**Kick-off memo: hand-operated tilting rotary table**

Our customers with milling and boring machines need to cut bores, faces and hole circles at an angle without re-clamping the work. They have asked us for a tilting rotary table: a round work table that turns endlessly and tilts from level to upright. We plan 120 a year.

**Work holding**
- Nominal 400 mm platen, 14 mm T-slots for M12 bolts, Morse 4 centring socket.

**Load**
- 450 kg with the table level. 180 kg upright, its centre of gravity 150 mm from the platen's face.
- Clamped for cutting, the platen must hold 270 Nm about its own axis.
- Neither motion may run back under load when its clamp is eased.

**Hand effort**
- Turning: at most 60 N with 180 kg on, and 125 N with 450 kg.
- Tilting: at most 150 N on a loose key with a 100 mm arm, including lifting 450 kg off level.
- Clamping the platen: at most 180 N.

**Setting**
- Read rotation to 20 seconds and tilt to 5 minutes.
- Divide a circle by counting, for every number up to 50 and for 60, 72 and 100.
- The operator must be able to swing the platen round freely by hand to true up work.

**Room and mounting**
- Platen face at most 290 mm above the machine table.
- At most 650 mm along the machine's slots and 850 mm across them, handles included, at any tilt.
- At most 300 kg, the limit of the usual shop hoist. It should hang level when lifted.
- Machine tables have 18 mm T-slots at 63 mm pitch, for M16 bolts.

**Environment**
- Chips, coolant and oil mist. No electric power or compressed air.

Processes and suppliers are open.

## Design

**What the loads come to**

I design for a tenth more than asked: 500 kg level, 200 kg upright and 300 Nm of holding torque. Below, x runs along the machine's slots from the platen's centre, and heights are from the machine table.

**1. Where to put the tilt axis under a 290 mm height limit**

An axis under the platen's centre is the obvious layout. To swing a 200 mm radius upright it must lie at least 200 mm up. Cheeks with a 111 mm crown round the trunnions must also stay below the face, so the table would be 311 mm high. That fails.

I move the axis 115 mm off centre, at a height of 130 mm. Upright, the platen's lower rim is then at 130 + 115 − 200 = 45 mm, just above the 40 mm base. The face is at 260 mm when level.

The price is moment: 500 kg × 9.81 × 0.115 m = 564 Nm, plus the swinging iron. I size the tilt drive for 780 Nm. Upright, 200 kg acts at 130 + 150 = 280 mm, which is 549 Nm the other way. The load therefore crosses the axis during the tilt, and the drive must take thrust both ways.

**2. Which way the crank points**

With the worm shaft along x, the index head would reach 428 mm from the centre with its plunger pulled. With 236 mm of base behind, that makes 664 mm, over the limit. I lay the worm parallel to the tilt axis, so the crank stays at the side at every tilt.

**3. Turning finely without running back**

One worm start on 120 teeth gives 3 degrees a turn. The 138 mm dial carries 180 one-minute lines, 2.4 mm apart. At 60:1 they would be 1.2 mm apart. A vernier on the collar beside the dial reads 10 seconds.

Module 3 gives a pitch radius of 180.5 mm, which fits inside the way. At 300 Nm the tooth force is 300 / 0.1805 = 1.7 kN. The lead angle is 4.4 degrees, below the 5.7 degree friction angle at a coefficient of 0.1, so the worm holds.

The wheel is aluminium bronze CuAl10 on a nitrided 31CrMoV9 worm. Our hobber has no radial feed, so the teeth are cut straight across at the lead angle. They touch in spots until run in. I estimate up to 580 MPa on one tooth, of 660 allowed, still to be tested.

**4. Carrying 500 kg on a platen that must also be clamped**

The platen lies on a plain ring way, 187 to 194 mm in radius. With about 65 kg of platen, wheel and spindle, the pressure is 5,540 N / 8,380 mm² = 0.66 MPa. The 70 mm spindle journal runs in a bronze bush and takes only side load. A retainer with a selected shim takes lift.

The clamp shoe reaches into a groove in the rim and presses the platen onto the way, so clamping doesn't push it sideways:
- 160 N on the 90 mm lever is 14.4 Nm. On an M10 thread at friction 0.12 that gives about 16.5 kN.
- The shoe's leverage puts 38%, 6.3 kN, on the rim.
- Two rubbing faces give 2 × 0.12 × 6.3 kN × 0.19 m = 290 Nm. The platen's weight adds about 15 Nm.

A needle bearing under the screw's head keeps the effort in the thread.

**5. Letting the platen swing free**

The worm runs in an eccentric sleeve whose axis lies 3.5 mm outside and 3.5 mm above the worm's. A quarter turn carries the worm 7 mm outward. Worm and wheel teeth overlap by 6 mm, so they clear by about 1 mm. A screw stops the return and sets backlash, and a scalloped cotter clamps the sleeve.

**6. Dividing by counting**

The index plate has seven hole circles on each side, with 37 to 72 holes. With 120:1 they give every division to 58, and 60, 72 and 100. The crank slides 24 mm along its slot to reach every circle. Two sector arms mark the count.

**7. Lifting 780 Nm with one hand**

One worm stage of 54:1, at about 0.44 efficiency, would need 780 / 54 / 0.44 = 33 Nm, or 330 N on the key. That fails. A three-start worm on a 20-tooth wheel ahead of it makes 360:1, one degree a turn. At 0.29 overall, the key needs 780 / 360 / 0.29 = 7.5 Nm, or 75 N before friction in the bearings and trunnions.

The second worm has a lead angle of 4.8 degrees and locks itself. The sector pushes it endways with 780 / 0.0813 = 9.6 kN, so a ball thrust bearing sits on each side of one thrust block. Both tilt wheels have throated teeth, for line contact. I estimate 490 MPa, to be tested.

An M20 bolt at each trunnion squeezes the cheek between an end disc and the trunnion's flange. Stops set level and 90 degrees.

**8. Keeping chips out and oil in**

A felt ring seals the way and is fed by a wick. The tilt gears run in an oil well in the base, under a cover whose slot the sector fills. The rotary gears can't sit in a bath, as it would run out upright. They are oiled by hand, and the spent oil is drained.

**9. Hanging it level**

Two eyes at one end of the base would leave the other end to a sling, so each end has two. By my estimate the centre of gravity lies about 30 mm from the middle of the four. On a four-leg chain sling with 2 m legs the hook is about 1.9 m above it, so the table leans by 30 / 1,900, about 1 degree. Legs that long also clear the housing. At 1.5 m they would rub on it.

The legs pull across the shanks of the eyes. If only two legs carry, each takes about 135 kg, so I use swivelling M12 eyebolts rated 400 kg for side pull. Turned flat, their rings lie below the upright platen.

**Making it at 120 a year**

- **Base, housing, cheeks, platen:** sand-cast GJL-300, stress relieved and then machined. They need draft, 4 mm of stock, and related seats cut in one set-up.
- **Dividing wheel:** centrifugally cast ring, turned and hobbed. Its faces are open for the hob's run-out.
- **Tilt wheel and sector:** aluminium bronze, with throated teeth milled on five axes. Roots must be wide enough for the ball cutter.
- **Worms and spindle:** turned from bar, nitrided, journals ground. Threads need run-outs.
- **Bushes:** turned from CuSn12, seat and bore in one chucking. The spindle bush is honed after pressing.
- **Sleeve, dial, discs, index plate:** turned C45, then drilled, milled or engraved.
- **Arms, vernier, shim:** laser-cut stainless.
- **Bought:** screws, dowels, thrust bearings, oilers, plugs, eyebolts, circlip and wave washer.

**Putting it together**

1. Fit stops, eyebolts, tilt worm with its blocks and wheel, and the cover to the base.
2. Press and hone the spindle bush. Fit sector, stops and trunnions to the housing.
3. Build the worm into its sleeve and slide it into the housing. Add stop and cotter.
4. Screw the spindle to the platen and shrink on the warmed wheel. Lower the platen, letting it turn as the teeth enter the worm. Add shim and retainer.
5. Lower the housing onto the base and slide on the cheeks. Align and screw them, then ream and dowel.
6. Add end discs, lock bolts, vernier and tilt shaft.
7. Add collar, dial, index head, crank, clamp and pointer.

**Check against the brief**

| Target | Verdict |
|---|---|
| Platen 400, slots 14, Morse 4 | Met |
| Endless rotation, tilt 0 to 90 degrees | Rotation met. Tilt met as drawn, but upright, the cast rear of the housing clears the base by only about 2 mm, which the tolerance of so large a sand casting can use up. Before release the base must get a milled relief there |
| 450 kg level, 180 kg upright | Designed for 500 and 200 kg; tooth life to be tested |
| Hold 270 Nm, clamp at most 180 N | About 300 Nm level and 290 Nm upright, at 160 N, by calculation; to be tested |
| No running back | Lead angles 4.4 and 4.8 degrees; to be tested under vibration |
| Turning 60 N / 125 N | Level, about 51 N with 200 kg and 108 N with 500 kg, at friction 0.2 on the way, 0.1 in the worm drive and the shortest crank arm, 62 mm. Upright, the overhanging load adds friction and may take it past 60 N; to be worked out before release and tested. If it is too much, the crank needs a longer arm |
| Tilting 150 N | 75 N plus friction in the bearings and trunnions; to be tested. The square is only 64 mm above the machine table, so over the table a 100 mm key works in strokes, not full turns |
| Rotation read to 20 seconds | Met, 10 seconds; indexing accuracy to be tested |
| Tilt read to 5 minutes | Met: 2 minute vernier, under 2 minutes of play in the scale disc |
| Divisions | Met |
| Free swing | Missed with heavy work. The teeth clear by about 1 mm, but at friction 0.2 the way needs about 120 N at the rim empty and 460 N with 180 kg. Before release, the spindle must get a thrust bearing that is raised to carry the weight while work is trued up, and lowered before clamping. Still to be worked out: a lift that fits the 20 mm between the retainer's screws and the base, how the operator reaches it, and how the retainer allows more than its 0.04 mm of play |
| Height 290 mm | Met, 260 mm |
| 650 × 850 mm | Met, about 610 × 732 mm at the worst tilt and handle positions, eyes included |
| 300 kg | Met, 263 kg |
| Hangs level | Met by calculation: about 1 degree of lean with the platen level, on four chain legs of 2 m |
| 18 mm slots at 63 mm pitch | Met: the base has 18 mm bolt slots 63 mm either side of the middle in front, and 126 mm at the rear |
| Chips and coolant, no power | No power needed; sealing to be tested |

The model doesn't have the changes due before release yet: its spindle still lacks the thrust bearing, and its base the milled relief.

Trade-offs I accept:
- The plain way is stiff under cutting but makes heavy work hard to crank. Upright, the 60 N limit stays open.
- The dividing wheel needs running in.
- Rotary oiling is total loss.
- As the load crosses the tilt axis, the sector moves through 0.12 mm of backlash, about 5 minutes of tilt.
- Five-axis tooth cutting is slow.

design.py (build123d, millimetres) builds the pieces and their assembly, and ends with product, the parts list, where each made piece names the folder of its shop programs. Its other words: bodies: what moves as one, the first standing still; joins: how the copies of a body hold; joints: a tree, each at 0 in the pose drawn; stops: copies that meet at the end of a range; couples: gears, screws, belts and cables; springs: their two ends; order: each copy with the way it comes from, and how far; show: about six seconds of the product at work; carries: the load of its use; yearly: how many are made in a year; spec: the ratings, loads, sizes and flows of such a product; turn: leaves its place by turning; fills: oil, gas, sand, potting or vacuum in a vessel, not drawn; tolerances: datums, sizes and fits that matter, by piece. Part 1 of 3:

FILE: design.py
"""Manual tilting rotary table: platen 400, rotation 120:1, tilt 0 to 90 degrees at 360:1."""
from math import acos, asin, atan2, cos, degrees, hypot, pi, radians, sin, sqrt, tan
from typing import NamedTuple

from build123d import *


UP, DOWN, RIGHT, LEFT, BACK, FRONT = (0, 0, 1), (0, 0, -1), (1, 0, 0), (-1, 0, 0), (0, 1, 0), (0, -1, 0)
STANDING = (Align.CENTER, Align.CENTER, Align.MIN)
PITCH = {3: 0.5, 5: 0.8, 6: 1, 8: 1.25, 10: 1.5, 12: 1.75, 16: 2, 20: 2.5}  # ISO 261, coarse
PLAY, END_PLAY, SIDE_GAP = 0.04, 0.04, 0.1  # running fit; axial play where it can be set, and where it can't
TIGHT, SNUG, LIGHT = 0.06, 0.04, 0.02  # press fits; the worm shaft's bushes are drawn before pressing, which closes their bores by about as much
SHRINK, SPINDLE_PLAY, SCALE_PLAY = 0.1, 0.02, 0.02  # fits that set the accuracy: wheel on its spigot, spindle in its bush, scale disc on its pins
DRAFT, POCKET_DRAFT, STOCK = 1, 2, 4  # sand castings
BREAK, FINE_BREAK, CAST_BREAK = 0.5, 0.2, 1  # chamfers where a hand meets an edge: between cut faces, at the centring rings, and against the cast skin
CAST_BEVEL = STOCK + CAST_BREAK  # on the pattern


class Holes(NamedTuple):
    """Like holes: mouths, direction, size and depth; fit is drill, ream or tap; sink is a counterbore, cone a countersink."""
    name: str
    places: list
    along: tuple
    d: float
    depth: float
    fit: str = "drill"
    through: bool = False
    sink: tuple = ()
    cone: float = 0
    fine: float = 0
    pitch = property(lambda h: h.fine or PITCH.get(h.d, 0))


class Gearing(NamedTuple):
    """A right-hand worm and its wheel: normal module, 20 degrees pressure angle; throat is the depth of the rim's hollow, if it has one."""
    module: float
    starts: int
    teeth: int
    worm_d: float
    worm_length: float
    width: float
    backlash: float
    throat: float = 0.6
    helix = property(lambda g: degrees(asin(g.starts * g.module / g.worm_d)))
    pitch = property(lambda g: pi * g.module / cos(radians(g.helix)))
    lead = property(lambda g: g.starts * g.pitch)
    radius = property(lambda g: g.teeth * g.pitch / (2 * pi))
    rim = property(lambda g: g.radius + g.module + g.throat)
    centres = property(lambda g: g.radius + g.worm_d / 2)
    worm_tip_d = property(lambda g: g.worm_d + 2 * g.module)
    worm_root_d = property(lambda g: g.worm_d - 2.5 * g.module)

    def root(g, z):
        """Radius of the wheel's root, z from its middle."""
        return g.centres - sqrt((g.worm_d / 2 + 1.25 * g.module) ** 2 - z ** 2)


def polar(r, angle, *z):
    return (r * cos(radians(angle)), r * sin(radians(angle)), *z)


def circle_of(r, count, z, start=0):
    return [polar(r, start + 360 * k / count, z) for k in range(count)]


def stepped(z, *steps, edge=0.5):
    """A turned outside as (r, z), from z through steps of (diameter, end); corners that face an end are chamfered."""
    points = []
    for k, (d, end) in enumerate(steps):
        r = d / 2
        points += [(r - edge, z), (r, z + edge)] if all(d > s[0] for s in steps[:k]) else [(r, z)]
        points += [(r, end - edge), (r - edge, end)] if all(d > s[0] for s in steps[k + 1:]) else [(r, end)]
        z = end
    return points


def bored(z, *steps, edge=0.5):
    """A turned bore as (r, z), from z through steps of (diameter, end), with chamfered mouths."""
    points = []
    for d, end in steps:
        points += [(d / 2, z), (d / 2, end)]
        z = end
    (r0, z0), (r1, z1) = points[0], points[-1]
    return [(r0 + edge, z0), (r0, z0 + edge), *points[1:-1], (r1, z1 - edge), (r1 + edge, z1)] if edge else points


def oil_point(name, mouth, along, length, d=3):
    """The seat of a small ball oiler, and its way to what it feeds."""
    return [Holes(f"Oiler of the {name}", [mouth], along, SMALL_OILER[0], SMALL_OILER[1] + 2, "ream"), Holes(f"Oil way to the {name}", [mouth], along, d, length, through=True)]


# Gearing; mean flank pressure at the rated loads, of 660 MPa allowed: 460 on two teeth of the dividing wheel and 580 on one (Hertz, before running in), 490 on both tilt wheels (DIN 3996)
TURN = Gearing(module=3, starts=1, teeth=120, worm_d=39, worm_length=56, width=30, backlash=0.1, throat=0)
TILT = Gearing(module=3, starts=1, teeth=54, worm_d=36, worm_length=50, width=30, backlash=0.12, throat=1.5)
INPUT = Gearing(module=2, starts=3, teeth=20, worm_d=26, worm_length=32, width=20, backlash=0.2)

# Heights and axes
TOP, WAY, DECK, BELLY, BASE_H = 260, 205, 203, 85, 40
PIVOT_X, PIVOT_Z = -115, 130
WORM_X, WORM_Z, THROW = 200, 145, 3.5  # the sleeve's axis lies THROW outside and THROW above the worm's
SLEEVE_X, SLEEVE_Z = WORM_X + THROW, WORM_Z + THROW
TILT_Y, TILT_Z = 180, PIVOT_Z - TILT.centres
INPUT_X, INPUT_Z = 15, TILT_Z + INPUT.centres

# Platen (z from the way); T-slots DIN 650 size 14
PLATEN_R, PLATEN_H, CENTRE_D = 200, TOP - WAY, 55
SLOT_XS, SLOT_W, SLOT_DEPTH, HEAD_W, HEAD_H, CROSS_DEPTH = (-100, 0, 100), 14, 25, 24, 10, 12
RING_RADII, RING_W, RING_DEPTH = range(55, 176, 24), 1.6, 1.2
RIM_GROOVE_R, RIM_GROOVE, LIP_R = 190, (8, 17), 198
TICK_D, TICK_DEPTH, TICK_LENGTHS = 1, 0.25, (2.5, 3.6, 4.8)
LINE_DEPTH, LINE_ANGLE = 0.15, 60  # the fine lines that are read against a vernier
SKIRT_R, SKIRT_IN, SPIGOT_R, SPIGOT_H = 169, 135, 145, 8  # the wheel is warmed and shrunk on the spigot
SKIRT_Z = WORM_Z + TURN.width / 2 - WAY
RIB_POCKETS, RIB_W, RIB_RADII, RIB_DEPTH = 6, 16, (62, 126), 15
CENTRE_SCREW_R, WHEEL_SCREW_R, WHEEL_SCREWS = 40, 157, 6
CENTRE_SCREWS = Holes("Spindle screws", circle_of(CENTRE_SCREW_R, 4, PLATEN_H, 45), DOWN, 11, PLATEN_H, through=True, sink=(18, 11), cone=18 + 2 * BREAK)
SKIRT_TAPS = Holes("Wheel screws", circle_of(WHEEL_SCREW_R, WHEEL_SCREWS, SKIRT_Z), UP, 10, 20, "tap")
SMALL_OILER, RIM_OILER_ANGLE, RIM_OILER_Z = (6, 7), 30, 30  # DIN 3410 F
OIL_HOLES = [Holes("Oiler", [polar(PLATEN_R, RIM_OILER_ANGLE, RIM_OILER_Z)], polar(-1, RIM_OILER_ANGLE, 0), SMALL_OILER[0], 26, "ream"),
             Holes("Oil to the way", [polar(189.5, RIM_OILER_ANGLE, -1)], polar(-sin(radians(10)), RIM_OILER_ANGLE, cos(radians(10))), 3, RIM_OILER_Z, through=True)]
WHEEL, WHEEL_BORE = stepped(0, (2 * TURN.rim, TURN.width), edge=1), bored(0, (2 * SPIGOT_R, TURN.width), edge=0)
WHEEL_HOLES = Holes("Wheel screws", circle_of(WHEEL_SCREW_R, WHEEL_SCREWS, 0), UP, 11, TURN.width, through=True, sink=(18, 11))

# Spindle, bush and retainer (z from the way); socket DIN 228 Morse 4
JOURNAL_D, BUSH_D, SPINDLE_FLANGE_D, SPINDLE_FLANGE_H, BUSH_FLANGE_H, HUB_TOP = 70, 80, 104, 17, 5, 184
NOSE_Z, BUSH_FOOT = PLATEN_H - CROSS_DEPTH, BELLY - BUSH_FLANGE_H - WAY
SHIM_T, RETAINER_Z = 0.5, BUSH_FOOT - END_PLAY  # the shim is picked to set the platen's lift
SPINDLE_FOOT = RETAINER_Z + SHIM_T
MORSE_D, MORSE_TAPER, MORSE_LENGTH, SPINDLE_CLEAR_D = 31.267, 0.05194, 107, 28
SPINDLE = stepped(SPINDLE_FOOT, (JOURNAL_D - SPINDLE_PLAY, -SPINDLE_FLANGE_H), (SPINDLE_FLANGE_D, 0), (CENTRE_D + LIGHT, NOSE_Z))  # the nose centres the platen, H7/k6
MORSE_SOCKET = [((MORSE_D - MORSE_TAPER * depth) / 2, NOSE_Z - depth) for depth in (MORSE_LENGTH, BREAK)]
SPINDLE_BORE = [(SPINDLE_CLEAR_D / 2 + BREAK, SPINDLE_FOOT), (SPINDLE_CLEAR_D / 2, SPINDLE_FOOT + BREAK), (SPINDLE_CLEAR_D / 2, NOSE_Z - MORSE_LENGTH),
                *MORSE_SOCKET, (MORSE_D / 2 + BREAK, NOSE_Z)]
SPINDLE_BUSH = stepped(BUSH_FOOT, (SPINDLE_FLANGE_D, BELLY - WAY), (BUSH_D + TIGHT, HUB_TOP - WAY))
SPINDLE_BUSH_BORE = bored(BUSH_FOOT, (JOURNAL_D, HUB_TOP - WAY))  # the spindle bush is honed to size after pressing; its own steps list that honing
BUSH_OIL_Z, BUSH_GROOVE_W, BUSH_GROOVE_R = 95, 4, JOURNAL_D / 2 + 1  # the groove leads oil up the journal and down to the retainer
BUSH_OIL_HOLE = Holes("Oil hole", [(BUSH_D / 2 + TIGHT, 0, BUSH_OIL_Z - WAY)], LEFT, 5, 6, through=True)
RETAINER_H, RETAINER_SCREW_R = 12, 24.5
RETAINER, RETAINER_BORE = stepped(0, (SPINDLE_FLANGE_D, RETAINER_H)), bored(0, (SPINDLE_CLEAR_D, RETAINER_H))
RETAINER_HOLES = Holes("Retainer screws", circle_of(RETAINER_SCREW_R, 4, RETAINER_H), DOWN, 9, RETAINER_H, through=True)
SPINDLE_HOLES = [Holes("Platen screws", circle_of(CENTRE_SCREW_R, 4, 0, 45), DOWN, 10, SPINDLE_FLANGE_H, "tap", True),
                 Holes("Retainer screws", circle_of(RETAINER_SCREW_R, 4, SPINDLE_FOOT), UP, 8, 16, "tap")]

# Cheeks (origin on the tilt axis in the inner face), trunnions and end discs; z points outward
PAD_Y, CHEEK_Y, NEAR_T, FAR_T, NEAR_DISC_T, FAR_DISC_T = 217, 235, 38, 50, 15, 30
CHEEK_R, CHEEK_SHOULDER, CHEEK_TOE, CHEEK_SOLE, TOE_R = 111, 45, 230, 2 - PIVOT_Z, 30
TRUNNION_D, FLANGE_D, BAND_D, DISC_D, FLANGE_T = 100, 206, 214, 212, CHEEK_Y - PAD_Y
PILOT_D, PILOT_H, DISC_SPIGOT, TRUNNION_SCREW_R, TRUNNION_GRIP = 36, 8, 5, 33, 30
FOOT_Z, FOOT_SCREW_XS, FOOT_DOWEL_XS, FOOT_GRIP = 20, (-175, -50, 55), (-208, 25), 21
OILER_D, OILER_H = 10, 11.5  # DIN 3410 F
BAND, BAND_BORE = stepped(0, (BAND_D, FLANGE_T - 1)), bored(0, (FLANGE_D, FLANGE_T - 1))
SEAM_Z, SEAM_W, SEAM_DEPTH = 20, 1, 0.3  # line round the scale disc
VERNIER_RS, VERNIER_T, VERNIER_ZERO, VERNIER_PARTS, VERNIER_SCREW_R, VERNIER_SCREWS = (DISC_D / 2 + 0.3, 118), 2, 165, 30, 114, (172, 188)  # reads 2 minutes

# Tilt drive: sector (origin on the tilt axis), worm shaft (z from the worm), input shaft (z from its worm)
SECTOR_HUB_R, SECTOR_T = 72, TILT.width + 10  # the hub leaves room for the cover's wall
NOTCH_X, NOTCH_TOP, NOTCH_Y, SECTOR_ENDS, SECTOR_FILLET = -152, 178, TILT_Y + TILT.width / 2 - SECTOR_T, (150, 300), 9
SECTOR_X, SECTOR_SCREW_ZS, SECTOR_DOWEL_Z = -168, (104, 140), 122
SECTOR_HOLES = [Holes("Screws", [(SECTOR_X - PIVOT_X, z - PIVOT_Z, 0) for z in SECTOR_SCREW_ZS], UP, 11, SECTOR_T, through=True),
                Holes("Dowel", [(SECTOR_X - PIVOT_X, SECTOR_DOWEL_Z - PIVOT_Z, 0)], UP, 10, SECTOR_T, "ream", True)]
TILT_BODY_D, TILT_JOURNAL_D, WHEEL_SQUARE = 28, 20, 14  # the wheel slides on a square, so that its nut takes up the end play
RACE_D, RACE_H, RACE_T, THRUST_BLOCK_W = 35, 10, 3, 24  # a thrust ball bearing 51104 on each side of the thrust block
SEAT_Z = INPUT_X - PIVOT_X - INPUT.width / 2
THRUST_X = PIVOT_X + SEAT_Z - RACE_H - THRUST_BLOCK_W / 2
BLOCKS = [(-149, 16), (THRUST_X, THRUST_BLOCK_W)]  # place and width
BLOCK_ROOMS = (0.2, 0.05)  # each side, in the base: the bearing block only stands on its floor, the thrust block bears on the walls both ways
BLOCK_L, BLOCK_H, BLOCK_Z, BLOCK_CORNER, BLOCK_SCREWS = 60, 30, 16, 5, (-22, 22)
BLOCK_SHOULDER = BASE_H - BLOCK_Z - 0.5
TILT_THREAD = (SEAT_Z + INPUT.width + 2, SEAT_Z + INPUT.width + 19)
TILT_WORM = stepped(BLOCKS[0][0] - BLOCKS[0][1] / 2 - PIVOT_X + 0.5, (TILT_JOURNAL_D - PLAY, -TILT.worm_length / 2), (TILT.worm_tip_d, TILT.worm_length / 2),
                    (TILT_BODY_D, SEAT_Z - 2 * RACE_H - THRUST_BLOCK_W), (TILT_JOURNAL_D - PLAY, TILT_THREAD[0] - 3),
                    (9.4, TILT_THREAD[0]), (12, TILT_THREAD[1]))
BLOCK_HOLES = Holes("Screws", [(0, y, BLOCK_SHOULDER) for y in BLOCK_SCREWS], DOWN, 6.6, BLOCK_SHOULDER, through=True, sink=(11, 6.5))
INPUT_D, INPUT_BODY_D, SQUARE, SQUARE_L, SET_COLLAR_Y, SET_COLLAR_W, INPUT_END = 16, 20.5, 12, 25, 319, 12, 358  # square DIN 79
SNOUT_D, SNOUT_Y = 30, TILT_Y + INPUT.worm_length / 2 + 4  # the bearing reaches into the cover, up to the worm
TILT_SHAFT = stepped(-INPUT.worm_length / 2, (INPUT.worm_tip_d, INPUT.worm_length / 2), (INPUT_BODY_D, SNOUT_Y - TILT_Y - SIDE_GAP),
                     (INPUT_D - PLAY, INPUT_END - TILT_Y))
TILT_SHAFT_PIN = Holes("Collar pin", [(INPUT_D / 2, 0, SET_COLLAR_Y + SET_COLLAR_W / 2 - TILT_Y)], LEFT, 4, INPUT_D, "ream", True)
CARTRIDGE_D, CARTRIDGE_FLANGE, CARTRIDGE_SCREW_R, CARTRIDGE_L = 36, (62, 12), 24.5, SET_COLLAR_Y - CHEEK_Y - SIDE_GAP
TILT_BEARING = stepped(SNOUT_Y - CHEEK_Y, (SNOUT_D, 0), (CARTRIDGE_D - PLAY, FAR_T), (CARTRIDGE_FLANGE[0], FAR_T + CARTRIDGE_FLANGE[1]), (28, CARTRIDGE_L))
TILT_BEARING_BORE = bored(SNOUT_Y - CHEEK_Y, (INPUT_D, CARTRIDGE_L))
TILT_BEARING_HOLES = Holes("Screws", circle_of(CARTRIDGE_SCREW_R, 3, FAR_T + CARTRIDGE_FLANGE[1], 30), DOWN, 6.6, CARTRIDGE_FLANGE[1], through=True)
TILT_BEARING_OIL = oil_point("tilt shaft", (0, CARTRIDGE_FLANGE[0] / 2, FAR_T + CARTRIDGE_FLANGE[1] / 2), FRONT, 24)
STOP_YS, STOP_Z, STOP_SEAT_X, STOP_H, LEVEL_X = (-164, 153), 188, -196, 18, 185
STOP_HEX = (13, 7)
UPRIGHT_STOP = stepped(-11, (8, -2), (6, 0), (16, STOP_HEX[1]), (11, STOP_H))

# Base (origin on the floor under the platen's centre)
BASE_X, BASE_Y, BASE_CORNER, BASE_PAD_X = (-236, 263), 221, 15, 72
EYE_Y, REAR_EYE_Y, EYE_Z, EYE_SEAT = 184, 205, 28, (32, 2)  # the rings clear the sole at any angle; the rear face is left as cast, so its eyes get milled seats
BOLT_SLOT, BOLT_SLOT_L, BOLT_PITCH, KEYWAY_DEPTH, KEY_XS = 18, 24, 63, 5, (-200, 230)  # for M16 bolts in T-slots 63 apart and DIN 6322 keys
BOLT_SLOTS = [(x, s * k * BOLT_PITCH) for x, k in zip(BASE_X, (2, 1)) for s in (-1, 1)]
LEDGE_X, LEDGE_Z, LEDGE_R, LEDGES = -162, 18, 10, [(-143, 86), (137, 74)]  # middle and width of the open seats for rear bolts and stop screws
SLOT_ENDS = [Holes("Ends of the bolt slots", [(x + inward * BOLT_SLOT_L, y, z) for x, y in slots], DOWN, BOLT_SLOT, z, through=True, cone=BOLT_SLOT + 2 * CAST_BREAK)
             for slots, inward, z in ((BOLT_SLOTS[:2], 1, LEDGE_Z), (BOLT_SLOTS[2:], -1, BASE_H))]
BASE_POCKET, BASE_POCKET_XS, BASE_POCKET_Y = (108, 100, 22), (-95, 30, 155), 84
WELL_FLOOR, DRAIN_Z = 5, 10  # the tilt gears dip in oil up to their journals
WELL = [(BLOCKS[0][0] - 8, INPUT_X, 14, WELL_FLOOR), (PIVOT_X - 28, PIVOT_X + 29, 46, WELL_FLOOR), (PIVOT_X, THRUST_X - 12, 31, 12), (THRUST_X - 28, THRUST_X - 6, 38, 12),
        (THRUST_X + 6, INPUT_X, 38, 12), (INPUT_X - 15, INPUT_X + 17, 52, WELL_FLOOR), (INPUT_X, INPUT_X + 34, 28, 12)]  # from, to, width, floor
STOP_PAD_X, STOP_PAD_Z = PIVOT_X + PIVOT_Z - STOP_Z, PIVOT_Z + STOP_SEAT_X - STOP_H - PIVOT_X  # heads of the screws that set 90 degrees

# Gear cover (origin on the base, over the tilt worm's axis); the sector fills its slot at every tilt
COVER_XS, COVER_W, COVER_T, COVER_WALL = (LEDGE_X, 66), 70, 3, 4
RIDGE_W, RIDGE_H, HOOD_XS, HOOD_W, HOOD_H, SECTOR_SLOT, FILLER_X = 48, 14, (-6, 54), 56, 43, (84, TILT.width + 1, 3), -50
COVER_ROOMS = [(COVER_XS[0] + COVER_WALL, INPUT_X, RIDGE_W - 2 * COVER_WALL, RIDGE_H - COVER_WALL),
               (HOOD_XS[0] + COVER_WALL, HOOD_XS[1] - COVER_WALL, HOOD_W - 2 * COVER_WALL, HOOD_H - 2.5)]  # from, to, width, height
OIL_CAP_D = 14
COVER_HOLES = [Holes("Screws", [(x, y, COVER_T) for x, y in ((-125, 29.5), (-70, 29.5), (-70, -29.5), (60, 12), (60, -12))], DOWN, 5.5, COVER_T, through=True),
               Holes("Filler", [(FILLER_X, 0, RIDGE_H)], DOWN, OIL_CAP_D, COVER_WALL, "ream", True),
               Holes("Tilt bearing", [(INPUT_X, HOOD_W / 2, INPUT_Z - BASE_H)], FRONT, SNOUT_D + 0.5, COVER_WALL + 5, through=True)]
BASE_HOLES = [
    *[Holes("Cheek screws", [(x, s * CHEEK_Y, FOOT_Z) for x in FOOT_SCREW_XS], (0, -s, 0), 16, 27, "tap") for s in (-1, 1)],
    *[Holes("Cheek dowels", [(x, s * CHEEK_Y, FOOT_Z) for x in FOOT_DOWEL_XS], (0, -s, 0), 10, 18, "ream") for s in (-1, 1)],
    Holes("Block screws", [(x, TILT_Y + y, BLOCK_Z) for x, _ in BLOCKS for y in BLOCK_SCREWS], DOWN, 6, 10, "tap"),
    Holes("Cover screws", [(x, TILT_Y + y, BASE_H) for x, y, _ in COVER_HOLES[0].places], DOWN, 5, 11, "tap"),
    Holes("Drain plug", [(BASE_X[0], TILT_Y, DRAIN_Z)], RIGHT, 10, 11, "tap", fine=1),
    Holes("Drain", [(BASE_X[0], TILT_Y, DRAIN_Z)], RIGHT, 8, WELL[0][0] - BASE_X[0] + 2, through=True),
    Holes("Level stop", [(LEVEL_X, 0, BASE_H)], DOWN, 16, BASE_H, "tap", True),
    Holes("Stop screws", [(STOP_PAD_X, y, LEDGE_Z) for y in STOP_YS], DOWN, 10, LEDGE_Z, "tap", True),
    Holes("Key screws", [(x, 0, KEYWAY_DEPTH) for x in KEY_XS], UP, 6, 12, "tap"),
    Holes("Eyebolts", [(BASE_X[1], s * EYE_Y, EYE_Z) for s in (-1, 1)], LEFT, 12, 24, "tap"),
    Holes("Rear eyebolts", [(BASE_X[0], s * REAR_EYE_Y, EYE_Z) for s in (-1, 1)], RIGHT, 12, 24 + EYE_SEAT[1], "tap", sink=EYE_SEAT)]

# Eccentric sleeve and worm shaft (z from the worm's middle toward the dial)
SLEEVE_D, SLEEVE_TAIL, SLEEVE_END, WINDOW, BOSS_Y = 62, -81, 256, 66, 228
JOURNAL, CHAMBER_D, TAIL_BUSH_D, HEAD_BUSH_D, HEAD_BUSH_L, THRUST_T = 24, 46, 47, 30, 30, 3
CHAMBER_END, LOCK_Z = WINDOW + 4, SLEEVE_END + THRUST_T + END_PLAY
COTTER_AT, COTTER_D, COTTER_FOOT, COTTER_TOP = (236.5, 141), 22, 7, 67.5  # heights over the sleeve's axis
COTTER_FLOOR, NECK_D, NECK_W, WINDOW_BACK, HEAD_OIL_Y = 130, 54, 26, 7, 172
COTTER, COTTER_BORE = stepped(COTTER_FOOT, (COTTER_D - 0.1, COTTER_TOP)), bored(COTTER_FOOT, (10.5, COTTER_TOP), edge=0)
COTTER_SEAT = Plane((SLEEVE_X - COTTER_AT[0], 0, 0), z_dir=BACK)
STOP_AT, STOP_PIN_D, STOP_HEAD, MESH_AT = (SLEEVE_X - 4, 185.5), 8, (27, 4), (177, 190.5)
NOTCH_SPAN, NOTCH_CORE = (STOP_AT[1] - STOP_PIN_D / 2 - 0.1, 196), (37, 12)  # leaves two shelves, for mesh screw and stop
COLLAR_SCREW_Y, COLLAR_SCREW_SEAT = 245, 64
SLEEVE = stepped(SLEEVE_TAIL, (SLEEVE_D - PLAY, COTTER_AT[1] - NECK_W / 2), (NECK_D, COTTER_AT[1] + NECK_W / 2), (SLEEVE_D - PLAY, SLEEVE_END))
SLEEVE_BORE = bored(SLEEVE_TAIL, (TAIL_BUSH_D, 2 - WINDOW), (CHAMBER_D, CHAMBER_END), (JOURNAL + 1, SLEEVE_END - HEAD_BUSH_L - 1), (HEAD_BUSH_D, SLEEVE_END))
SLEEVE_TAP = Holes("Collar screw", [(0, SLEEVE_D / 2, COLLAR_SCREW_Y)], FRONT, 10, 12.5, "tap")
SLEEVE_OIL_HOLE = Holes("Oil hole", [(-SLEEVE_D / 2, 0, HEAD_OIL_Y)], RIGHT, 6, 25, through=True)  # feeds head bush and thrust washer along the shaft
SLEEVE_SEAT_L = BOSS_Y - SLEEVE_TAIL + 3  # leaves a room for oil behind the tail bush
LOCK_D, LOCK_THREAD_D, LOCK_PITCH, LOCK_END, NOSE_D, FLATS = 90, 22, 1.5, 278, 18, 12
CRANK_Y, CRANK_T, CRANK_WASHER_T, SHAFT_END = 315, 13, 12, 360
CRANK_FACE = CRANK_Y + CRANK_T
WORM_SHAFT = stepped(SLEEVE_TAIL + 1, (JOURNAL - PLAY, 1 - WINDOW), (31, -TURN.worm_length / 2), (TURN.worm_tip_d, TURN.worm_length / 2),
                     (31, CHAMBER_END - THRUST_T), (JOURNAL - PLAY, SLEEVE_END), (19.5, SLEEVE_END + 3),
                     (LOCK_THREAD_D, LOCK_END), (NOSE_D - PLAY, CRANK_FACE - 1), (9.4, CRANK_FACE + 2), (12, SHAFT_END))
TAIL_BUSH, TAIL_BUSH_BORE = stepped(0, (TAIL_BUSH_D + SNUG, -WINDOW - SLEEVE_TAIL)), bored(0, (JOURNAL + SNUG, -WINDOW - SLEEVE_TAIL))
HEAD_BUSH, HEAD_BUSH_BORE = stepped(-HEAD_BUSH_L, (HEAD_BUSH_D + SNUG, 0), (42, THRUST_T)), bored(-HEAD_BUSH_L, (JOURNAL + SNUG, THRUST_T))
THRUST_WASHER, THRUST_WASHER_BORE = stepped(0, (42, THRUST_T)), bored(0, (JOURNAL + 0.2, THRUST_T))
LOCK_COLLAR, LOCK_COLLAR_BORE = stepped(LOCK_Z, (LOCK_D - PLAY, LOCK_END)), bored(LOCK_Z, (LOCK_THREAD_D, LOCK_END), edge=0)

# Dial and index head (z as on the worm shaft)
DIAL_D, DIAL_Y, DIAL_GAP, DIAL_TICKS, DIAL_SCREW_Y = 138, (SLEEVE_END + 0.3, 279), 0.3, 180, 271.5
SET_SCREW_Y = 265  # beside the track of the dial's thumb screw
PLATE_D, PLATE_Y, PLATE_T, PLATE_HUB_D, PLATE_SCREW_R, INDEX_HOLE, PLUNGER_ANGLE = 160, 295, 8, 40, 29, 3, 283
HOLE_RADII, HOLE_DEPTH = range(75, 50, -4), 3.5
HOLE_CIRCLES = [(72, 65, 57, 53, 49, 46, 41), (68, 66, 62, 58, 47, 43, 37)]  # the two sides give every division to 58, and 60, 64, 72, 75, 100
ARM_Y, ARM_TS, ARM_RING_R, ARM_L, ARM_W, ARM_ANGLES, ARM_SCREW_R = PLATE_Y + PLATE_T, (4, 1.5), 38, 79, 10, (285, 110), 31
WAVE_Y, CLIP_T, CLIP_GROOVE_D = ARM_Y + sum(ARM_TS), 1.75, 37.5  # DIN 471 size 40
CLIP_Y = WAVE_Y + 1.2  # the wave washer is squeezed to this; it and the circlip are drawn as plain rings
STAY_FLAT, STAY_W, STAY_H, STAY_ARCH, STAY_SPAN, STAY_SCREW_YS = 64, 18, 27, 19, (238, 290), (244, 284.6)
STAY_ARCH_SPAN = (DIAL_Y[0] - 2, DIAL_Y[1] + 1)
SLEEVE_COLLAR = stepped(BOSS_Y + 0.1, (84, BOSS_Y + 4), (DIAL_D, SLEEVE_END))  # its knurl is drawn plain, as on the plunger cap and the thumb screws
SLEEVE_COLLAR_BORE = bored(BOSS_Y + 0.1, (SLEEVE_D, SLEEVE_END), edge=0)
COLLAR_HOLES = [Holes("Collar screw", [(-THROW, DIAL_D / 2, COLLAR_SCREW_Y)], FRONT, 10.5, 36, through=True, sink=(17, DIAL_D / 2 - COLLAR_SCREW_SEAT)),
                Holes("Stay screw", [(0, -STAY_FLAT, STAY_SCREW_YS[0])], BACK, 5, 12, "tap")]
DIAL, DIAL_BORE = stepped(DIAL_Y[0], (DIAL_D, DIAL_Y[1]), edge=0.2), bored(DIAL_Y[0], (LOCK_D, DIAL_Y[1]))
DIAL_TAP = Holes("Thumb screw", [(DIAL_D / 2, 0, DIAL_SCREW_Y)], LEFT, 6, (DIAL_D - LOCK_D) / 2 + 1, "tap", True)
LOCK_TAP = Holes("Set screw", [(0, LOCK_D / 2, SET_SCREW_Y)], FRONT, 8, (LOCK_D - LOCK_THREAD_D) / 2 + 2, "tap", True)
LOCK_HOLES = Holes("Pin spanner", circle_of(30, 2, LOCK_END), DOWN, 6, 6)
CARRIER_Y, CARRIER_BUSH_D = DIAL_Y[1] + DIAL_GAP, 24
CARRIER = stepped(CARRIER_Y, (DIAL_D - 1, STAY_SPAN[1]), (90, PLATE_Y), (PLATE_HUB_D - PLAY, CLIP_Y - 0.1), (CLIP_GROOVE_D, CLIP_Y + CLIP_T), (PLATE_HUB_D - PLAY, CRANK_Y - 0.3))
CARRIER_BORE = bored(CARRIER_Y, (CARRIER_BUSH_D, CRANK_Y - 0.3))
CARRIER_HOLES = [Holes("Plate screws", circle_of(PLATE_SCREW_R, 4, PLATE_Y, 45), DOWN, 5, PLATE_Y - CARRIER_Y, "tap", True),
                 Holes("Stay screw", [(0, -STAY_FLAT, STAY_SCREW_YS[1])], BACK, 5, 12, "tap")]
INDEX_PLATE, INDEX_PLATE_BORE = stepped(0, (PLATE_D, PLATE_T)), bored(0, (PLATE_HUB_D, PLATE_T))
PLATE_SIDES = [(PLATE_T, DOWN), (0, UP)]
PLATE_HOLES = [Holes("Screws", circle_of(PLATE_SCREW_R, 4, z, 45), way, 5.5, PLATE_T / 2, through=True, cone=11.4) for z, way in PLATE_SIDES]
INDEX_HOLES = [[Holes(f"Circle of {n}", circle_of(r, n, z, PLUNGER_ANGLE), way, INDEX_HOLE, HOLE_DEPTH) for n, r in zip(counts, HOLE_RADII)]
               for counts, (z, way) in zip(HOLE_CIRCLES, PLATE_SIDES)]
STAY_HOLES = Holes("Screws", [(y, 0, STAY_H) for y in STAY_SCREW_YS], DOWN, 5.5, STAY_H, through=True)

# Crank (x toward the plunger), grip and plunger (z from the crank's outer face)
PLUNGER_R, GRIP_AT, CRANK_W = min(HOLE_RADII), polar(85, 193), 30
CRANK_SLIDE = max(HOLE_RADII) - PLUNGER_R
PLUNGER_D, PLUNGER_L, PLUNGER_THREAD, CAP_L, STROKE, PIN_D, STEM_D, SPRING_SEATS, PARK_R = 24, 56, (16, 1.5), 33, 11, 10, 6, (10, 48), 8.5
CRANK_HOLES = [Holes("Grip screw", [(*GRIP_AT, CRANK_T)], DOWN, 8, CRANK_T, "tap", True),
               Holes("Plunger", [(PLUNGER_R, 0, CRANK_T)], DOWN, PLUNGER_THREAD[0], CRANK_T, "tap", True, fine=PLUNGER_THREAD[1])]
CRANK_WASHER, CRANK_WASHER_BORE = stepped(0, (28, CRANK_WASHER_T)), bored(0, (12.5, CRANK_WASHER_T))
GRIP_L, GRIP_SCREW_L = 69, 60
GRIP = [(8.5, 0.2), (9.5, 1.2), (11.5, GRIP_L - 3), (10.8, GRIP_L - 1), (9, GRIP_L)]
GRIP_BORE = bored(0.2, (10.2, GRIP_SCREW_L - 0.2), (16.5, GRIP_L), edge=0)
PLUNGER_BODY = stepped(-CRANK_T, (PLUNGER_THREAD[0], -2.5), (13.8, 0), (PLUNGER_D, PLUNGER_L))
PLUNGER_FLATS = (22, 10)
PLUNGER_BORE = bored(-CRANK_T, (PIN_D, SPRING_SEATS[0] + STROKE), (8.6, SPRING_SEATS[1]), (STEM_D + 0.2, PLUNGER_L), edge=0)
PIN_TIP, CROSS_PIN_Z = ARM_Y - HOLE_DEPTH + 0.3 - CRANK_FACE, PLUNGER_L + 16
PLUNGER_PIN = stepped(PIN_TIP, (INDEX_HOLE - PLAY, PIN_TIP + 10), (PIN_D - PLAY, SPRING_SEATS[0]), (STEM_D - PLAY, CROSS_PIN_Z + 6), edge=0.2)
PLUNGER_CAP = [(12, PLUNGER_L), (12.5, PLUNGER_L + 0.5), (12.5, PLUNGER_L + CAP_L - 4), (10, PLUNGER_L + CAP_L)]
CAP_HOLES = [Holes("Stem", [(0, 0, PLUNGER_L)], UP, STEM_D, 24, "ream"), Holes("Park pin", [(PARK_R, 0, PLUNGER_L)], UP, 3, 11, "ream"),
             Holes("Cross pin", [(0, 12.5, CROSS_PIN_Z)], FRONT, 2.5, 25, "ream", True)]
PARK_HOLE = Holes("Park pin", [(PARK_R, 0, PLUNGER_L)], DOWN, 3.3, 11)
STEM_HOLE = Holes("Cross pin", [(0, STEM_D / 2, CROSS_PIN_Z)], FRONT, 2.5, STEM_D, "ream", True)
SPRING_WIRE, SPRING_D, SPRING_COILS, SPRING_FREE = 0.8, 8, 16, 48

# Platen clamp and pointer (z from the way)
CLAMP_R, CLAMP_ANGLE, SHOE_R, SHOE_H, SHOE_RELIEF, TOE_W = 230, -15, 18, 16, 1, 28
SHOE_TOE, SHOE_HEEL, HEEL_H = 193, (249, 254), 8  # 38% of the screw's force reaches the toe: 160 N on the lever holds 300 Nm
SHOE_DOWEL_R, SHOE_DOWEL_D, SHOE_DOWEL_H = 208, 8, 6  # the dowel takes the toe's drag
CLAMP_HEAD_D, CLAMP_TOP, LEVER_Z, LEVER_ANGLE, LEVER_L, LEVER_D, BALL_D = 24, 53, 40, 241, 90, 10, 18
CLAMP_D, CLAMP_RELIEF_D, CLAMP_BEARING = 10, 8, (10, 24, 4)
HUB_Z, CLAMP_HEX, HUB_LIFT = 29, (14, 4), 5  # the hub lifts off the screw's hexagon and is reset in steps of 30 degrees
CLAMP_SCREW = stepped(-18, (CLAMP_D, 6), (CLAMP_RELIEF_D, 9), (CLAMP_D - 2 * PLAY, SHOE_H + CLAMP_BEARING[2]), (CLAMP_HEAD_D, HUB_Z), (17, HUB_Z + CLAMP_HEX[1]))
CLAMP_TAP = Holes("Hub screw", [(0, 0, HUB_Z + CLAMP_HEX[1])], DOWN, 6, 12.5, "tap")
LEVER_HUB, HUB_SCREW_Z = stepped(HUB_Z, (CLAMP_HEAD_D, CLAMP_TOP), edge=1), CLAMP_TOP - 6
HUB_SOCKET, HUB_SOCKET_TOP = [[polar((CLAMP_HEX[0] + 0.1) / sqrt(3), first + 60 * k) for k in range(6)] for first in (0, 30)], HUB_Z + CLAMP_HEX[1] + 0.5
HUB_HOLES = [Holes("Hub screw", [(0, 0, CLAMP_TOP)], DOWN, 6.4, CLAMP_TOP - HUB_Z, through=True, sink=(10.5, CLAMP_TOP - HUB_SCREW_Z)),
             Holes("Lever", [(CLAMP_HEAD_D / 2, 0, LEVER_Z)], LEFT, LEVER_D, CLAMP_HEAD_D, "ream", True)]
LEVER = stepped(-11, (LEVER_D - PLAY, LEVER_L))
LEVER_HOLE = Holes("Hub screw", [(LEVER_D / 2, 0, 0)], LEFT, 6.2, LEVER_D, through=True)  # the screw also keeps the lever in its hub
SHOE_HOLE = Holes("Clamp screw", [(CLAMP_R, 0, SHOE_H)], DOWN, CLAMP_D + 0.5, SHOE_H, through=True)
RAIL_R, RAIL_W, RAIL_H, RAIL_ENDS, GUIDE_W, GUIDE_DEPTH = 231, 24, 12, (-4, 18.7), 10, 3
POINTER_RS, POINTER_ENDS, POINTER_H, POINTER_NOSE, POINTER_SLOPE, POINTER_SCREW, POINTER_TRAVEL = (217, 241), (-1.7, 15.2), 16, 201, 34, 7, 4
RAIL_HOLES = [Holes("Screws", [polar(RAIL_R, a, RAIL_H - GUIDE_DEPTH) for a in (1, 13)], DOWN, 5.5, RAIL_H - GUIDE_DEPTH, through=True, sink=(9.5, 5.5)),
              Holes("Thumb screw", [polar(RAIL_R, POINTER_SCREW, RAIL_H - GUIDE_DEPTH)], DOWN, 6, RAIL_H - GUIDE_DEPTH, "tap", True)]
THUMB_L, THUMB_HEAD = 26, (15, 7)
THUMB_SCREW = stepped(-THUMB_L, (6, -1.5), (4.6, 0), THUMB_HEAD, edge=0.7)
LABEL, LABEL_AT = (38, 8, 0.8), (200.5, 213.5)

# Housing (origin as the base); its outline is taken at the parting, level with the sleeve
HOUSING_OUTLINE = [(-199, -PAD_Y - STOCK, 8), (-30, -PAD_Y - STOCK, 8), (-14, -205, 8), (90, -205, 200), (190, -140, 200), (251, -76, 30), (251, 204, 12),
                   (239, 204, 0), (239, BOSS_Y + STOCK, 8), (161, BOSS_Y + STOCK, 8), (157, 206, 4), (-14, 206, 8), (-30, PAD_Y + STOCK, 8), (-199, PAD_Y + STOCK, 8)]
EDGE_R, HEEL_R, WAY_R, CAVITY_R, CAVITY_FLOOR, HUB_R, CLAMP_BOSS = 4, 52, 203, 187, 105, 58, (23, 209)
CORED_CORNERS, CORED_HEIGHT = [(-176, -178, 25), (10, -178, 25), (160, -20, 25), (160, 180, 25), (-138, 180, 25), (-138, 60, 25), (-176, 0, 25)], 70
WIPER_RS, WIPER_T, WIPER_SEAT = (194, 198), 4, 3.5  # the platen squeezes the felt
OIL_CAP_AT, DECK_OILER_AT, SPOT_Z = (-178.5, STOP_YS[1]), (-147, 176), DECK - 2
WICK_AT, WICK_D, WICK_L = (-sqrt((sum(WIPER_RS) / 2) ** 2 - STOP_YS[1] ** 2), STOP_YS[1], WAY - WIPER_SEAT), 3, 16.5  # lifts the cap's oil to the felt
SUMP_AT = (90, -100, BELLY)  # spent oil is let out here
OIL_POINTS = [oil_point("worm", (WORM_X + 10, -20, WAY), DOWN, 29), oil_point("tail bush", (WORM_X - 3, SLEEVE_TAIL - 1, DECK), DOWN, 27),
              oil_point("head bush", (251, HEAD_OIL_Y, SLEEVE_Z), LEFT, 18), oil_point("spindle", (0, -204.2, BUSH_OIL_Z), BACK, 166, 5)]
HOUSING_HOLES = [
    *[Holes("Trunnion screws", [(PIVOT_X + x, s * PAD_Y, PIVOT_Z + z) for x, z, _ in circle_of(TRUNNION_SCREW_R, 4, 0, 45)], (0, -s, 0), 12, 23, "tap") for s in (-1, 1)],
    *[Holes("Trunnion dowels", [(PIVOT_X, s * PAD_Y, PIVOT_Z + k * TRUNNION_SCREW_R) for k in (-1, 1)], (0, -s, 0), 10, 17, "ream") for s in (-1, 1)],
    Holes("Sector screws", [(SECTOR_X, NOTCH_Y, z) for z in SECTOR_SCREW_ZS], FRONT, 10, 22, "tap"),
    Holes("Sector dowel", [(SECTOR_X, NOTCH_Y, SECTOR_DOWEL_Z)], FRONT, 10, 22, "ream"),
    Holes("Upright stops", [(STOP_SEAT_X - 4, y, STOP_Z) for y in STOP_YS], RIGHT, 8, 18, "tap", sink=(18, 4)),
    Holes("Oil well of the wick", [(STOP_SEAT_X, STOP_YS[1], STOP_Z)], RIGHT, 6.8, WICK_AT[0] + WICK_D - STOP_SEAT_X),
    Holes("Wick", [WICK_AT], DOWN, WICK_D, WICK_AT[2] - STOP_Z, through=True),
    Holes("Oil cap", [(*OIL_CAP_AT, DECK)], DOWN, OIL_CAP_D, 20, "ream", sink=(22, 2)),
    Holes("Oiler", [(*DECK_OILER_AT, DECK)], DOWN, OILER_D, OILER_H + 1, "ream"),
    Holes("Oil way to the sector", [(*DECK_OILER_AT, DECK)], (-0.28, 0, -0.96), 4, 32, through=True),
    *[h for point in OIL_POINTS for h in point],
    Holes("Drain plug", [SUMP_AT], UP, 10, CAVITY_FLOOR - BELLY, "tap", True, fine=1),
    Holes("Clamp screw", [polar(CLAMP_R, CLAMP_ANGLE, WAY)], DOWN, CLAMP_D, 21, "tap"),
    Holes("Shoe dowel", [polar(SHOE_DOWEL_R, CLAMP_ANGLE, WAY)], DOWN, SHOE_DOWEL_D, 15, "ream"),
    Holes("Rail screws", [(x, y, WAY) for x, y, _ in RAIL_HOLES[0].places], DOWN, 5, 11, "tap"),
    Holes("Cotter", [(*COTTER_AT, CLAMP_BOSS[1])], DOWN, 10, CLAMP_BOSS[1] - COTTER_FLOOR + 18, "tap", sink=(COTTER_D, CLAMP_BOSS[1] - COTTER_FLOOR)),
    Holes("Sleeve stop", [(*STOP_AT, DECK)], DOWN, 12, 29, "tap", True, sink=(STOP_HEAD[0] + 1, DECK - SPOT_Z)),
    Holes("Mesh screw", [(*MESH_AT, DECK)], DOWN, 8, DECK - SLEEVE_Z, "tap", True)]
SLEEVE_STOP = stepped(SLEEVE_Z + 26 - SPOT_Z, (STOP_PIN_D, -20), (12, -3), (9.4, 0), STOP_HEAD)
STOP_HOLES = Holes("Pin spanner", circle_of(7, 2, STOP_HEAD[1], 100), DOWN, 5, 2)


def turn(outside, bore=None):
    """Revolves an outside and its bore about z."""
    inner = bore or [(0, outside[0][1]), (0, outside[-1][1])]
    with BuildSketch(Plane.XZ, mode=Mode.PRIVATE) as section:
        Polygon(*outside, *inner[::-1], align=None)
    revolve(section.sketch, Axis.Z)


def turned(outside, bore=None, *holes):
    with BuildPart() as piece:
        turn(outside, bore)
        drill(*holes)
    return piece.part


def drill(*groups):
    for h in groups:
        with Locations(*[Plane(p, z_dir=h.along) for p in h.places]):
            Cylinder(h.d / 2, h.depth, align=STANDING, mode=Mode.SUBTRACT)
            if h.fit == "tap" and not h.through:
                Cylinder((h.d - h.pitch) / 2, h.depth + 3 * h.pitch, align=STANDING, mode=Mode.SUBTRACT)
            if h.sink:
                Cylinder(h.sink[0] / 2, h.sink[1], align=STANDING, mode=Mode.SUBTRACT)
            if h.cone:
                Cone(h.cone / 2, 0, h.cone / 2, align=STANDING, mode=Mode.SUBTRACT)


def block(low, high, mode=Mode.SUBTRACT):
    with Locations(low):
        Box(*(b - a for a, b in zip(low, high)), align=Align.MIN, mode=mode)


def break_edges(edges):
    """Chamfers straight edges of a casting, each given by its start and end."""
    for start, end in edges:
        run = Vector(end) - Vector(start)
        with BuildSketch(Plane(start, z_dir=run), mode=Mode.PRIVATE) as section:
            RegularPolygon(CAST_BREAK, 4)
        extrude(section.sketch, run.length, mode=Mode.SUBTRACT)


def rounded(corners):
    """A polygon of (x, y, corner radius)."""
    with BuildSketch(mode=Mode.PRIVATE) as shape:
        Polygon(*[c[:2] for c in corners], align=None)
        for x, y, r in corners:
            if r:
                fillet(shape.vertices().sort_by_distance((x, y))[0], r)
    return shape.sketch


def rectangle(x0, x1, y, width, r):
    return [(x0, y - width / 2, r), (x1, y - width / 2, r), (x1, y + width / 2, r), (x0, y + width / 2, r)]


def mill_hexagon(z, across, height):
    with BuildSketch(Plane.XY.offset(z), mode=Mode.PRIVATE) as waste:
        Circle(across)
        RegularPolygon(across / 2, 6, major_radius=False, mode=Mode.SUBTRACT)
    extrude(waste.sketch, height, mode=Mode.SUBTRACT)


def arc_band(inner, outer, start, end):
    with BuildSketch(mode=Mode.PRIVATE) as shape:
        with BuildLine():
            a, b = (CenterArc((0, 0), r, start, end - start) for r in (outer, inner))
            Line(a @ 0, b @ 0)
            Line(a @ 1, b @ 1)
        make_face()
    return shape.sketch


def scale_marks(count, step, first=0):
    """Angle and length of each tick; every fifth and tenth is longer."""
    return [(first + k * step, TICK_LENGTHS[(k % 5 == 0) + (k % 10 == 0)]) for k in range(count)]


def engrave(r, z, marks):
    """Ticks on a rim of radius r, from z along the axis."""
    for length in sorted({m[1] for m in marks}):
        with Locations(*[Rot(Z=angle) * Pos(r + TICK_D / 2 - TICK_DEPTH, 0, z + length / 2) for angle, l in marks if l == length]):
            Cylinder(TICK_D / 2, abs(length), mode=Mode.SUBTRACT)


def vee(r, angle):
    """Section of a fine line on a rim."""
    half = degrees(2 * LINE_DEPTH * tan(radians(LINE_ANGLE / 2)) / r)
    return [polar(r - LINE_DEPTH, angle), polar(r + LINE_DEPTH, angle - half), polar(r + LINE_DEPTH, angle + half)]


def scribe(r, z, marks):
    """Fine lines on a rim of radius r, from z along the axis."""
    add([Solid.extrude(Pos(Z=z) * Face(Wire.make_polygon(vee(r, angle))), (0, 0, length)) for angle, length in marks], mode=Mode.SUBTRACT)


PLATEN_MARKS, DIAL_MARKS = scale_marks(360, 1), scale_marks(DIAL_TICKS, 360 / DIAL_TICKS, 90)
COLLAR_MARKS = [(90 + k * 360 / DIAL_TICKS * 5 / 6, -2 if k % 3 else -2.4) for k in range(-6, 7)]  # vernier of the dial: 10 seconds, either way
TILT_MARKS = [(angle, length + VERNIER_T) for angle, length in scale_marks(360, 1, VERNIER_ZERO)]
VERNIER_MARKS = scale_marks(VERNIER_PARTS + 1, 1 - 1 / VERNIER_PARTS, VERNIER_ZERO)


def flank(g, r, z, side):
    """The point at radius r and height z that the worm's thread leaves on one side of a gap, as it rolls through."""
    def swept(a):
        w = g.centres - r * cos(a)
        thread = g.lead * atan2(z, w) / (2 * pi) + side * (g.pitch / 4 + g.backlash / 2 - (hypot(w, z) - g.worm_d / 2) * tan(radians(20)))
        return side * (a - (r * sin(a) - thread) / g.radius)
    reach = acos(g.root(z) / r)
    return polar(r, side * degrees(max(swept(reach * k / 60) for k in range(-60, 61))), z)


def tooth_gap(g, z):
    """Section of the gap between two teeth, z from the wheel's middle, where it is an involute."""
    radii = [g.root(z) + (g.rim + 0.3 - g.root(z)) * (k / 6) ** 1.5 for k in range(7)]
    a, b = (Edge.make_spline([flank(g, r, z, side) for r in radii], parameters=list(range(7))) for side in (-1, 1))
    return Wire([a, Edge.make_line(a @ 1, b @ 1), b, Edge.make_line(b @ 0, a @ 0)])


def toothed(g):
    """The throated wheel of a gearing, from z = 0, with a tooth on +x halfway up. Its teeth wrap the worm and touch it along lines."""
    sections = [tooth_gap(g, k * (g.width + 1) / 8) for k in range(-4, 5)]
    with BuildPart(mode=Mode.PRIVATE) as wheel:
        with BuildSketch(Plane.XZ):
            Rectangle(g.rim, g.width, align=Align.MIN)
            with Locations((g.centres, g.width / 2)):
                Circle(g.worm_d / 2 - g.module, mode=Mode.SUBTRACT)
        revolve(axis=Axis.Z)
        with PolarLocations(0, g.teeth, 180 / g.teeth):
            add(Pos(Z=g.width / 2) * Solid.make_loft(sections), mode=Mode.SUBTRACT)
    return wheel.part


def cut_worm(g):
    """Cuts the thread of a gearing's worm, with a groove on +x at z = 0."""
    corners = [(r, g.pitch / 4 + (r - g.worm_d / 2) * tan(radians(20))) for r in (g.worm_root_d / 2, g.worm_tip_d / 2 + 0.5)]
    with BuildPart(mode=Mode.PRIVATE) as groove:
        with BuildLine():
            Helix(g.lead, g.lead, g.worm_d / 2)
        with BuildSketch(Plane.XZ):
            Polygon(*[(r, -z) for r, z in corners], *corners[::-1], align=None)
        sweep(is_frenet=True)
    turns = int(g.worm_length / 2 / g.pitch) + 1
    for k in range(-turns - g.starts, turns + 1):
        add(Pos(Z=k * g.pitch) * groove.part, mode=Mode.SUBTRACT)


# ---- Base and tilt ----

def base_casting():
    (x0, x1), y = BASE_X, CHEEK_Y + STOCK
    side = [(x0, y, 7), (BASE_PAD_X, y, 7), (BASE_PAD_X, BASE_Y, 6), (x1 + STOCK, BASE_Y, BASE_CORNER + STOCK)]
    with BuildPart() as casting:
        with BuildSketch(Plane((0, 0, BASE_H + STOCK), RIGHT, DOWN)):
            add(rounded([(x, -y, r) for x, y, r in side] + side[::-1]))
        extrude(amount=BASE_H + 2 * STOCK, taper=DRAFT)
        chamfer(casting.faces().filter_by(Axis.Z).edges(), CAST_BEVEL)
        with BuildPart(mode=Mode.PRIVATE) as pocket:
            with BuildSketch(Plane.XY.offset(-STOCK)):
                RectangleRounded(*BASE_POCKET[:2], 12)
            extrude(amount=BASE_POCKET[2] + STOCK, taper=POCKET_DRAFT)
            fillet(pocket.edges().group_by(Axis.Z)[-1], 6)
        with Locations(*[(x, s * BASE_POCKET_Y) for x in BASE_POCKET_XS for s in (-1, 1)]):
            add(pocket.part, mode=Mode.SUBTRACT)
    return casting.part


BASE_CUTS = [*[(rectangle(BASE_X[0] - 20, LEDGE_X, y, width, LEDGE_R), LEDGE_Z) for y, width in LEDGES],
             *[(rectangle(x - BOLT_SLOT_L - BOLT_SLOT / 2, x + BOLT_SLOT_L + BOLT_SLOT / 2, y, BOLT_SLOT, 8), -1) for x, y in BOLT_SLOTS],
             *[(rectangle(x0, x1, TILT_Y, width, 6), floor) for x0, x1, width, floor in WELL],
             *[(rectangle(x - width / 2 - room, x + width / 2 + room, TILT_Y, BLOCK_L + 1, BLOCK_CORNER), BLOCK_Z) for (x, width), room in zip(BLOCKS, BLOCK_ROOMS)]]  # outline, floor


def base_edges():
    """Start and end of the base's open milled edges: at its front, the ledges and the bolt slots."""
    rear, front = BASE_X
    edges = [((front, -BASE_Y, z), (front, BASE_Y, z)) for z in (0, BASE_H)]
    for y, width in LEDGES:
        edges += [((x, y - half, z), (x, y + half, z)) for x, half, z in ((LEDGE_X, width / 2 - LEDGE_R, BASE_H), (rear, width / 2, LEDGE_Z))]
        for side in (y - width / 2, y + width / 2):
            edges += [((rear, side, BASE_H), (LEDGE_X - LEDGE_R, side, BASE_H)), ((rear, side, LEDGE_Z), (rear, side, BASE_H))]
    for x, y in BOLT_SLOTS:
        z = LEDGE_Z if x == rear else BASE_H
        for side in (y - BOLT_SLOT / 2, y + BOLT_SLOT / 2):
            edges += [((x - BOLT_SLOT_L, side, z), (x + BOLT_SLOT_L, side, z)), ((x, side, 0), (x, side, z))]
    return edges


def make_base():
    with BuildPart() as base:
        add(base_casting())
        block((BASE_X[0] - 1, -CHEEK_Y, 0), (BASE_X[1], CHEEK_Y, BASE_H), Mode.INTERSECT)
        block((BASE_X[0] - 1, -BOLT_SLOT / 2, 0), (BASE_X[1], BOLT_SLOT / 2, KEYWAY_DEPTH))
        for outline, floor in BASE_CUTS:
            extrude(Pos(Z=floor) * rounded(outline), BASE_H + 1, mode=Mode.SUBTRACT)
        with Locations(*[Plane((PIVOT_X, s * (PAD_Y - 2), PIVOT_Z), z_dir=(0, s, 0)) for s in (-1, 1)]):  # room for the trunnion flanges
            Cylinder(BAND_D / 2 + 2, FLANGE_T + 2, align=STANDING, mode=Mode.SUBTRACT)
        drill(*SLOT_ENDS, *BASE_HOLES)
        break_edges(base_edges())
    return base.part

def cheek_casting(thickness, hand):
    """hand is 1 where the toe points to +x, -1 for the mirrored cheek. Both rims are cast with a bevel, of which facing leaves a chamfer."""
    with BuildPart() as casting:
        with BuildSketch(Plane.XY.offset(-STOCK)) as outline:
            with BuildLine():
                crown = CenterArc((0, 0), CHEEK_R, CHEEK_SHOULDER, 180 - CHEEK_SHOULDER)
                Polyline(crown @ 1, (-CHEEK_R, CHEEK_SOLE), (CHEEK_TOE, CHEEK_SOLE))
                TangentArc((CHEEK_TOE, CHEEK_SOLE), crown @ 0, tangent=-(crown % 0), tangent_from_first=False)
            make_face()
            fillet(outline.vertices().group_by(Axis.Y)[0], CAST_BEVEL + 1.5)
        extrude(amount=thickness + 2 * STOCK, taper=DRAFT)
        chamfer(casting.faces().filter_by(Axis.Z).edges(), CAST_BEVEL)
        with BuildSketch(Plane.XZ):  # the toe is rounded in plan
            add(rounded([(-2 * CHEEK_R, -2 * STOCK, 0), (CHEEK_TOE, -2 * STOCK, 0), (CHEEK_TOE, thickness + STOCK + 1, TOE_R), (-2 * CHEEK_R, thickness + STOCK + 1, 0)]))
        extrude(amount=2 * CHEEK_R, both=True, mode=Mode.INTERSECT)
        add(turned([(TRUNNION_D / 2 - STOCK - 2, -STOCK), (TRUNNION_D / 2 - STOCK, thickness + STOCK)]), mode=Mode.SUBTRACT)
        if hand < 0:
            mirror(about=Plane.YZ, mode=Mode.REPLACE)
    return casting.part
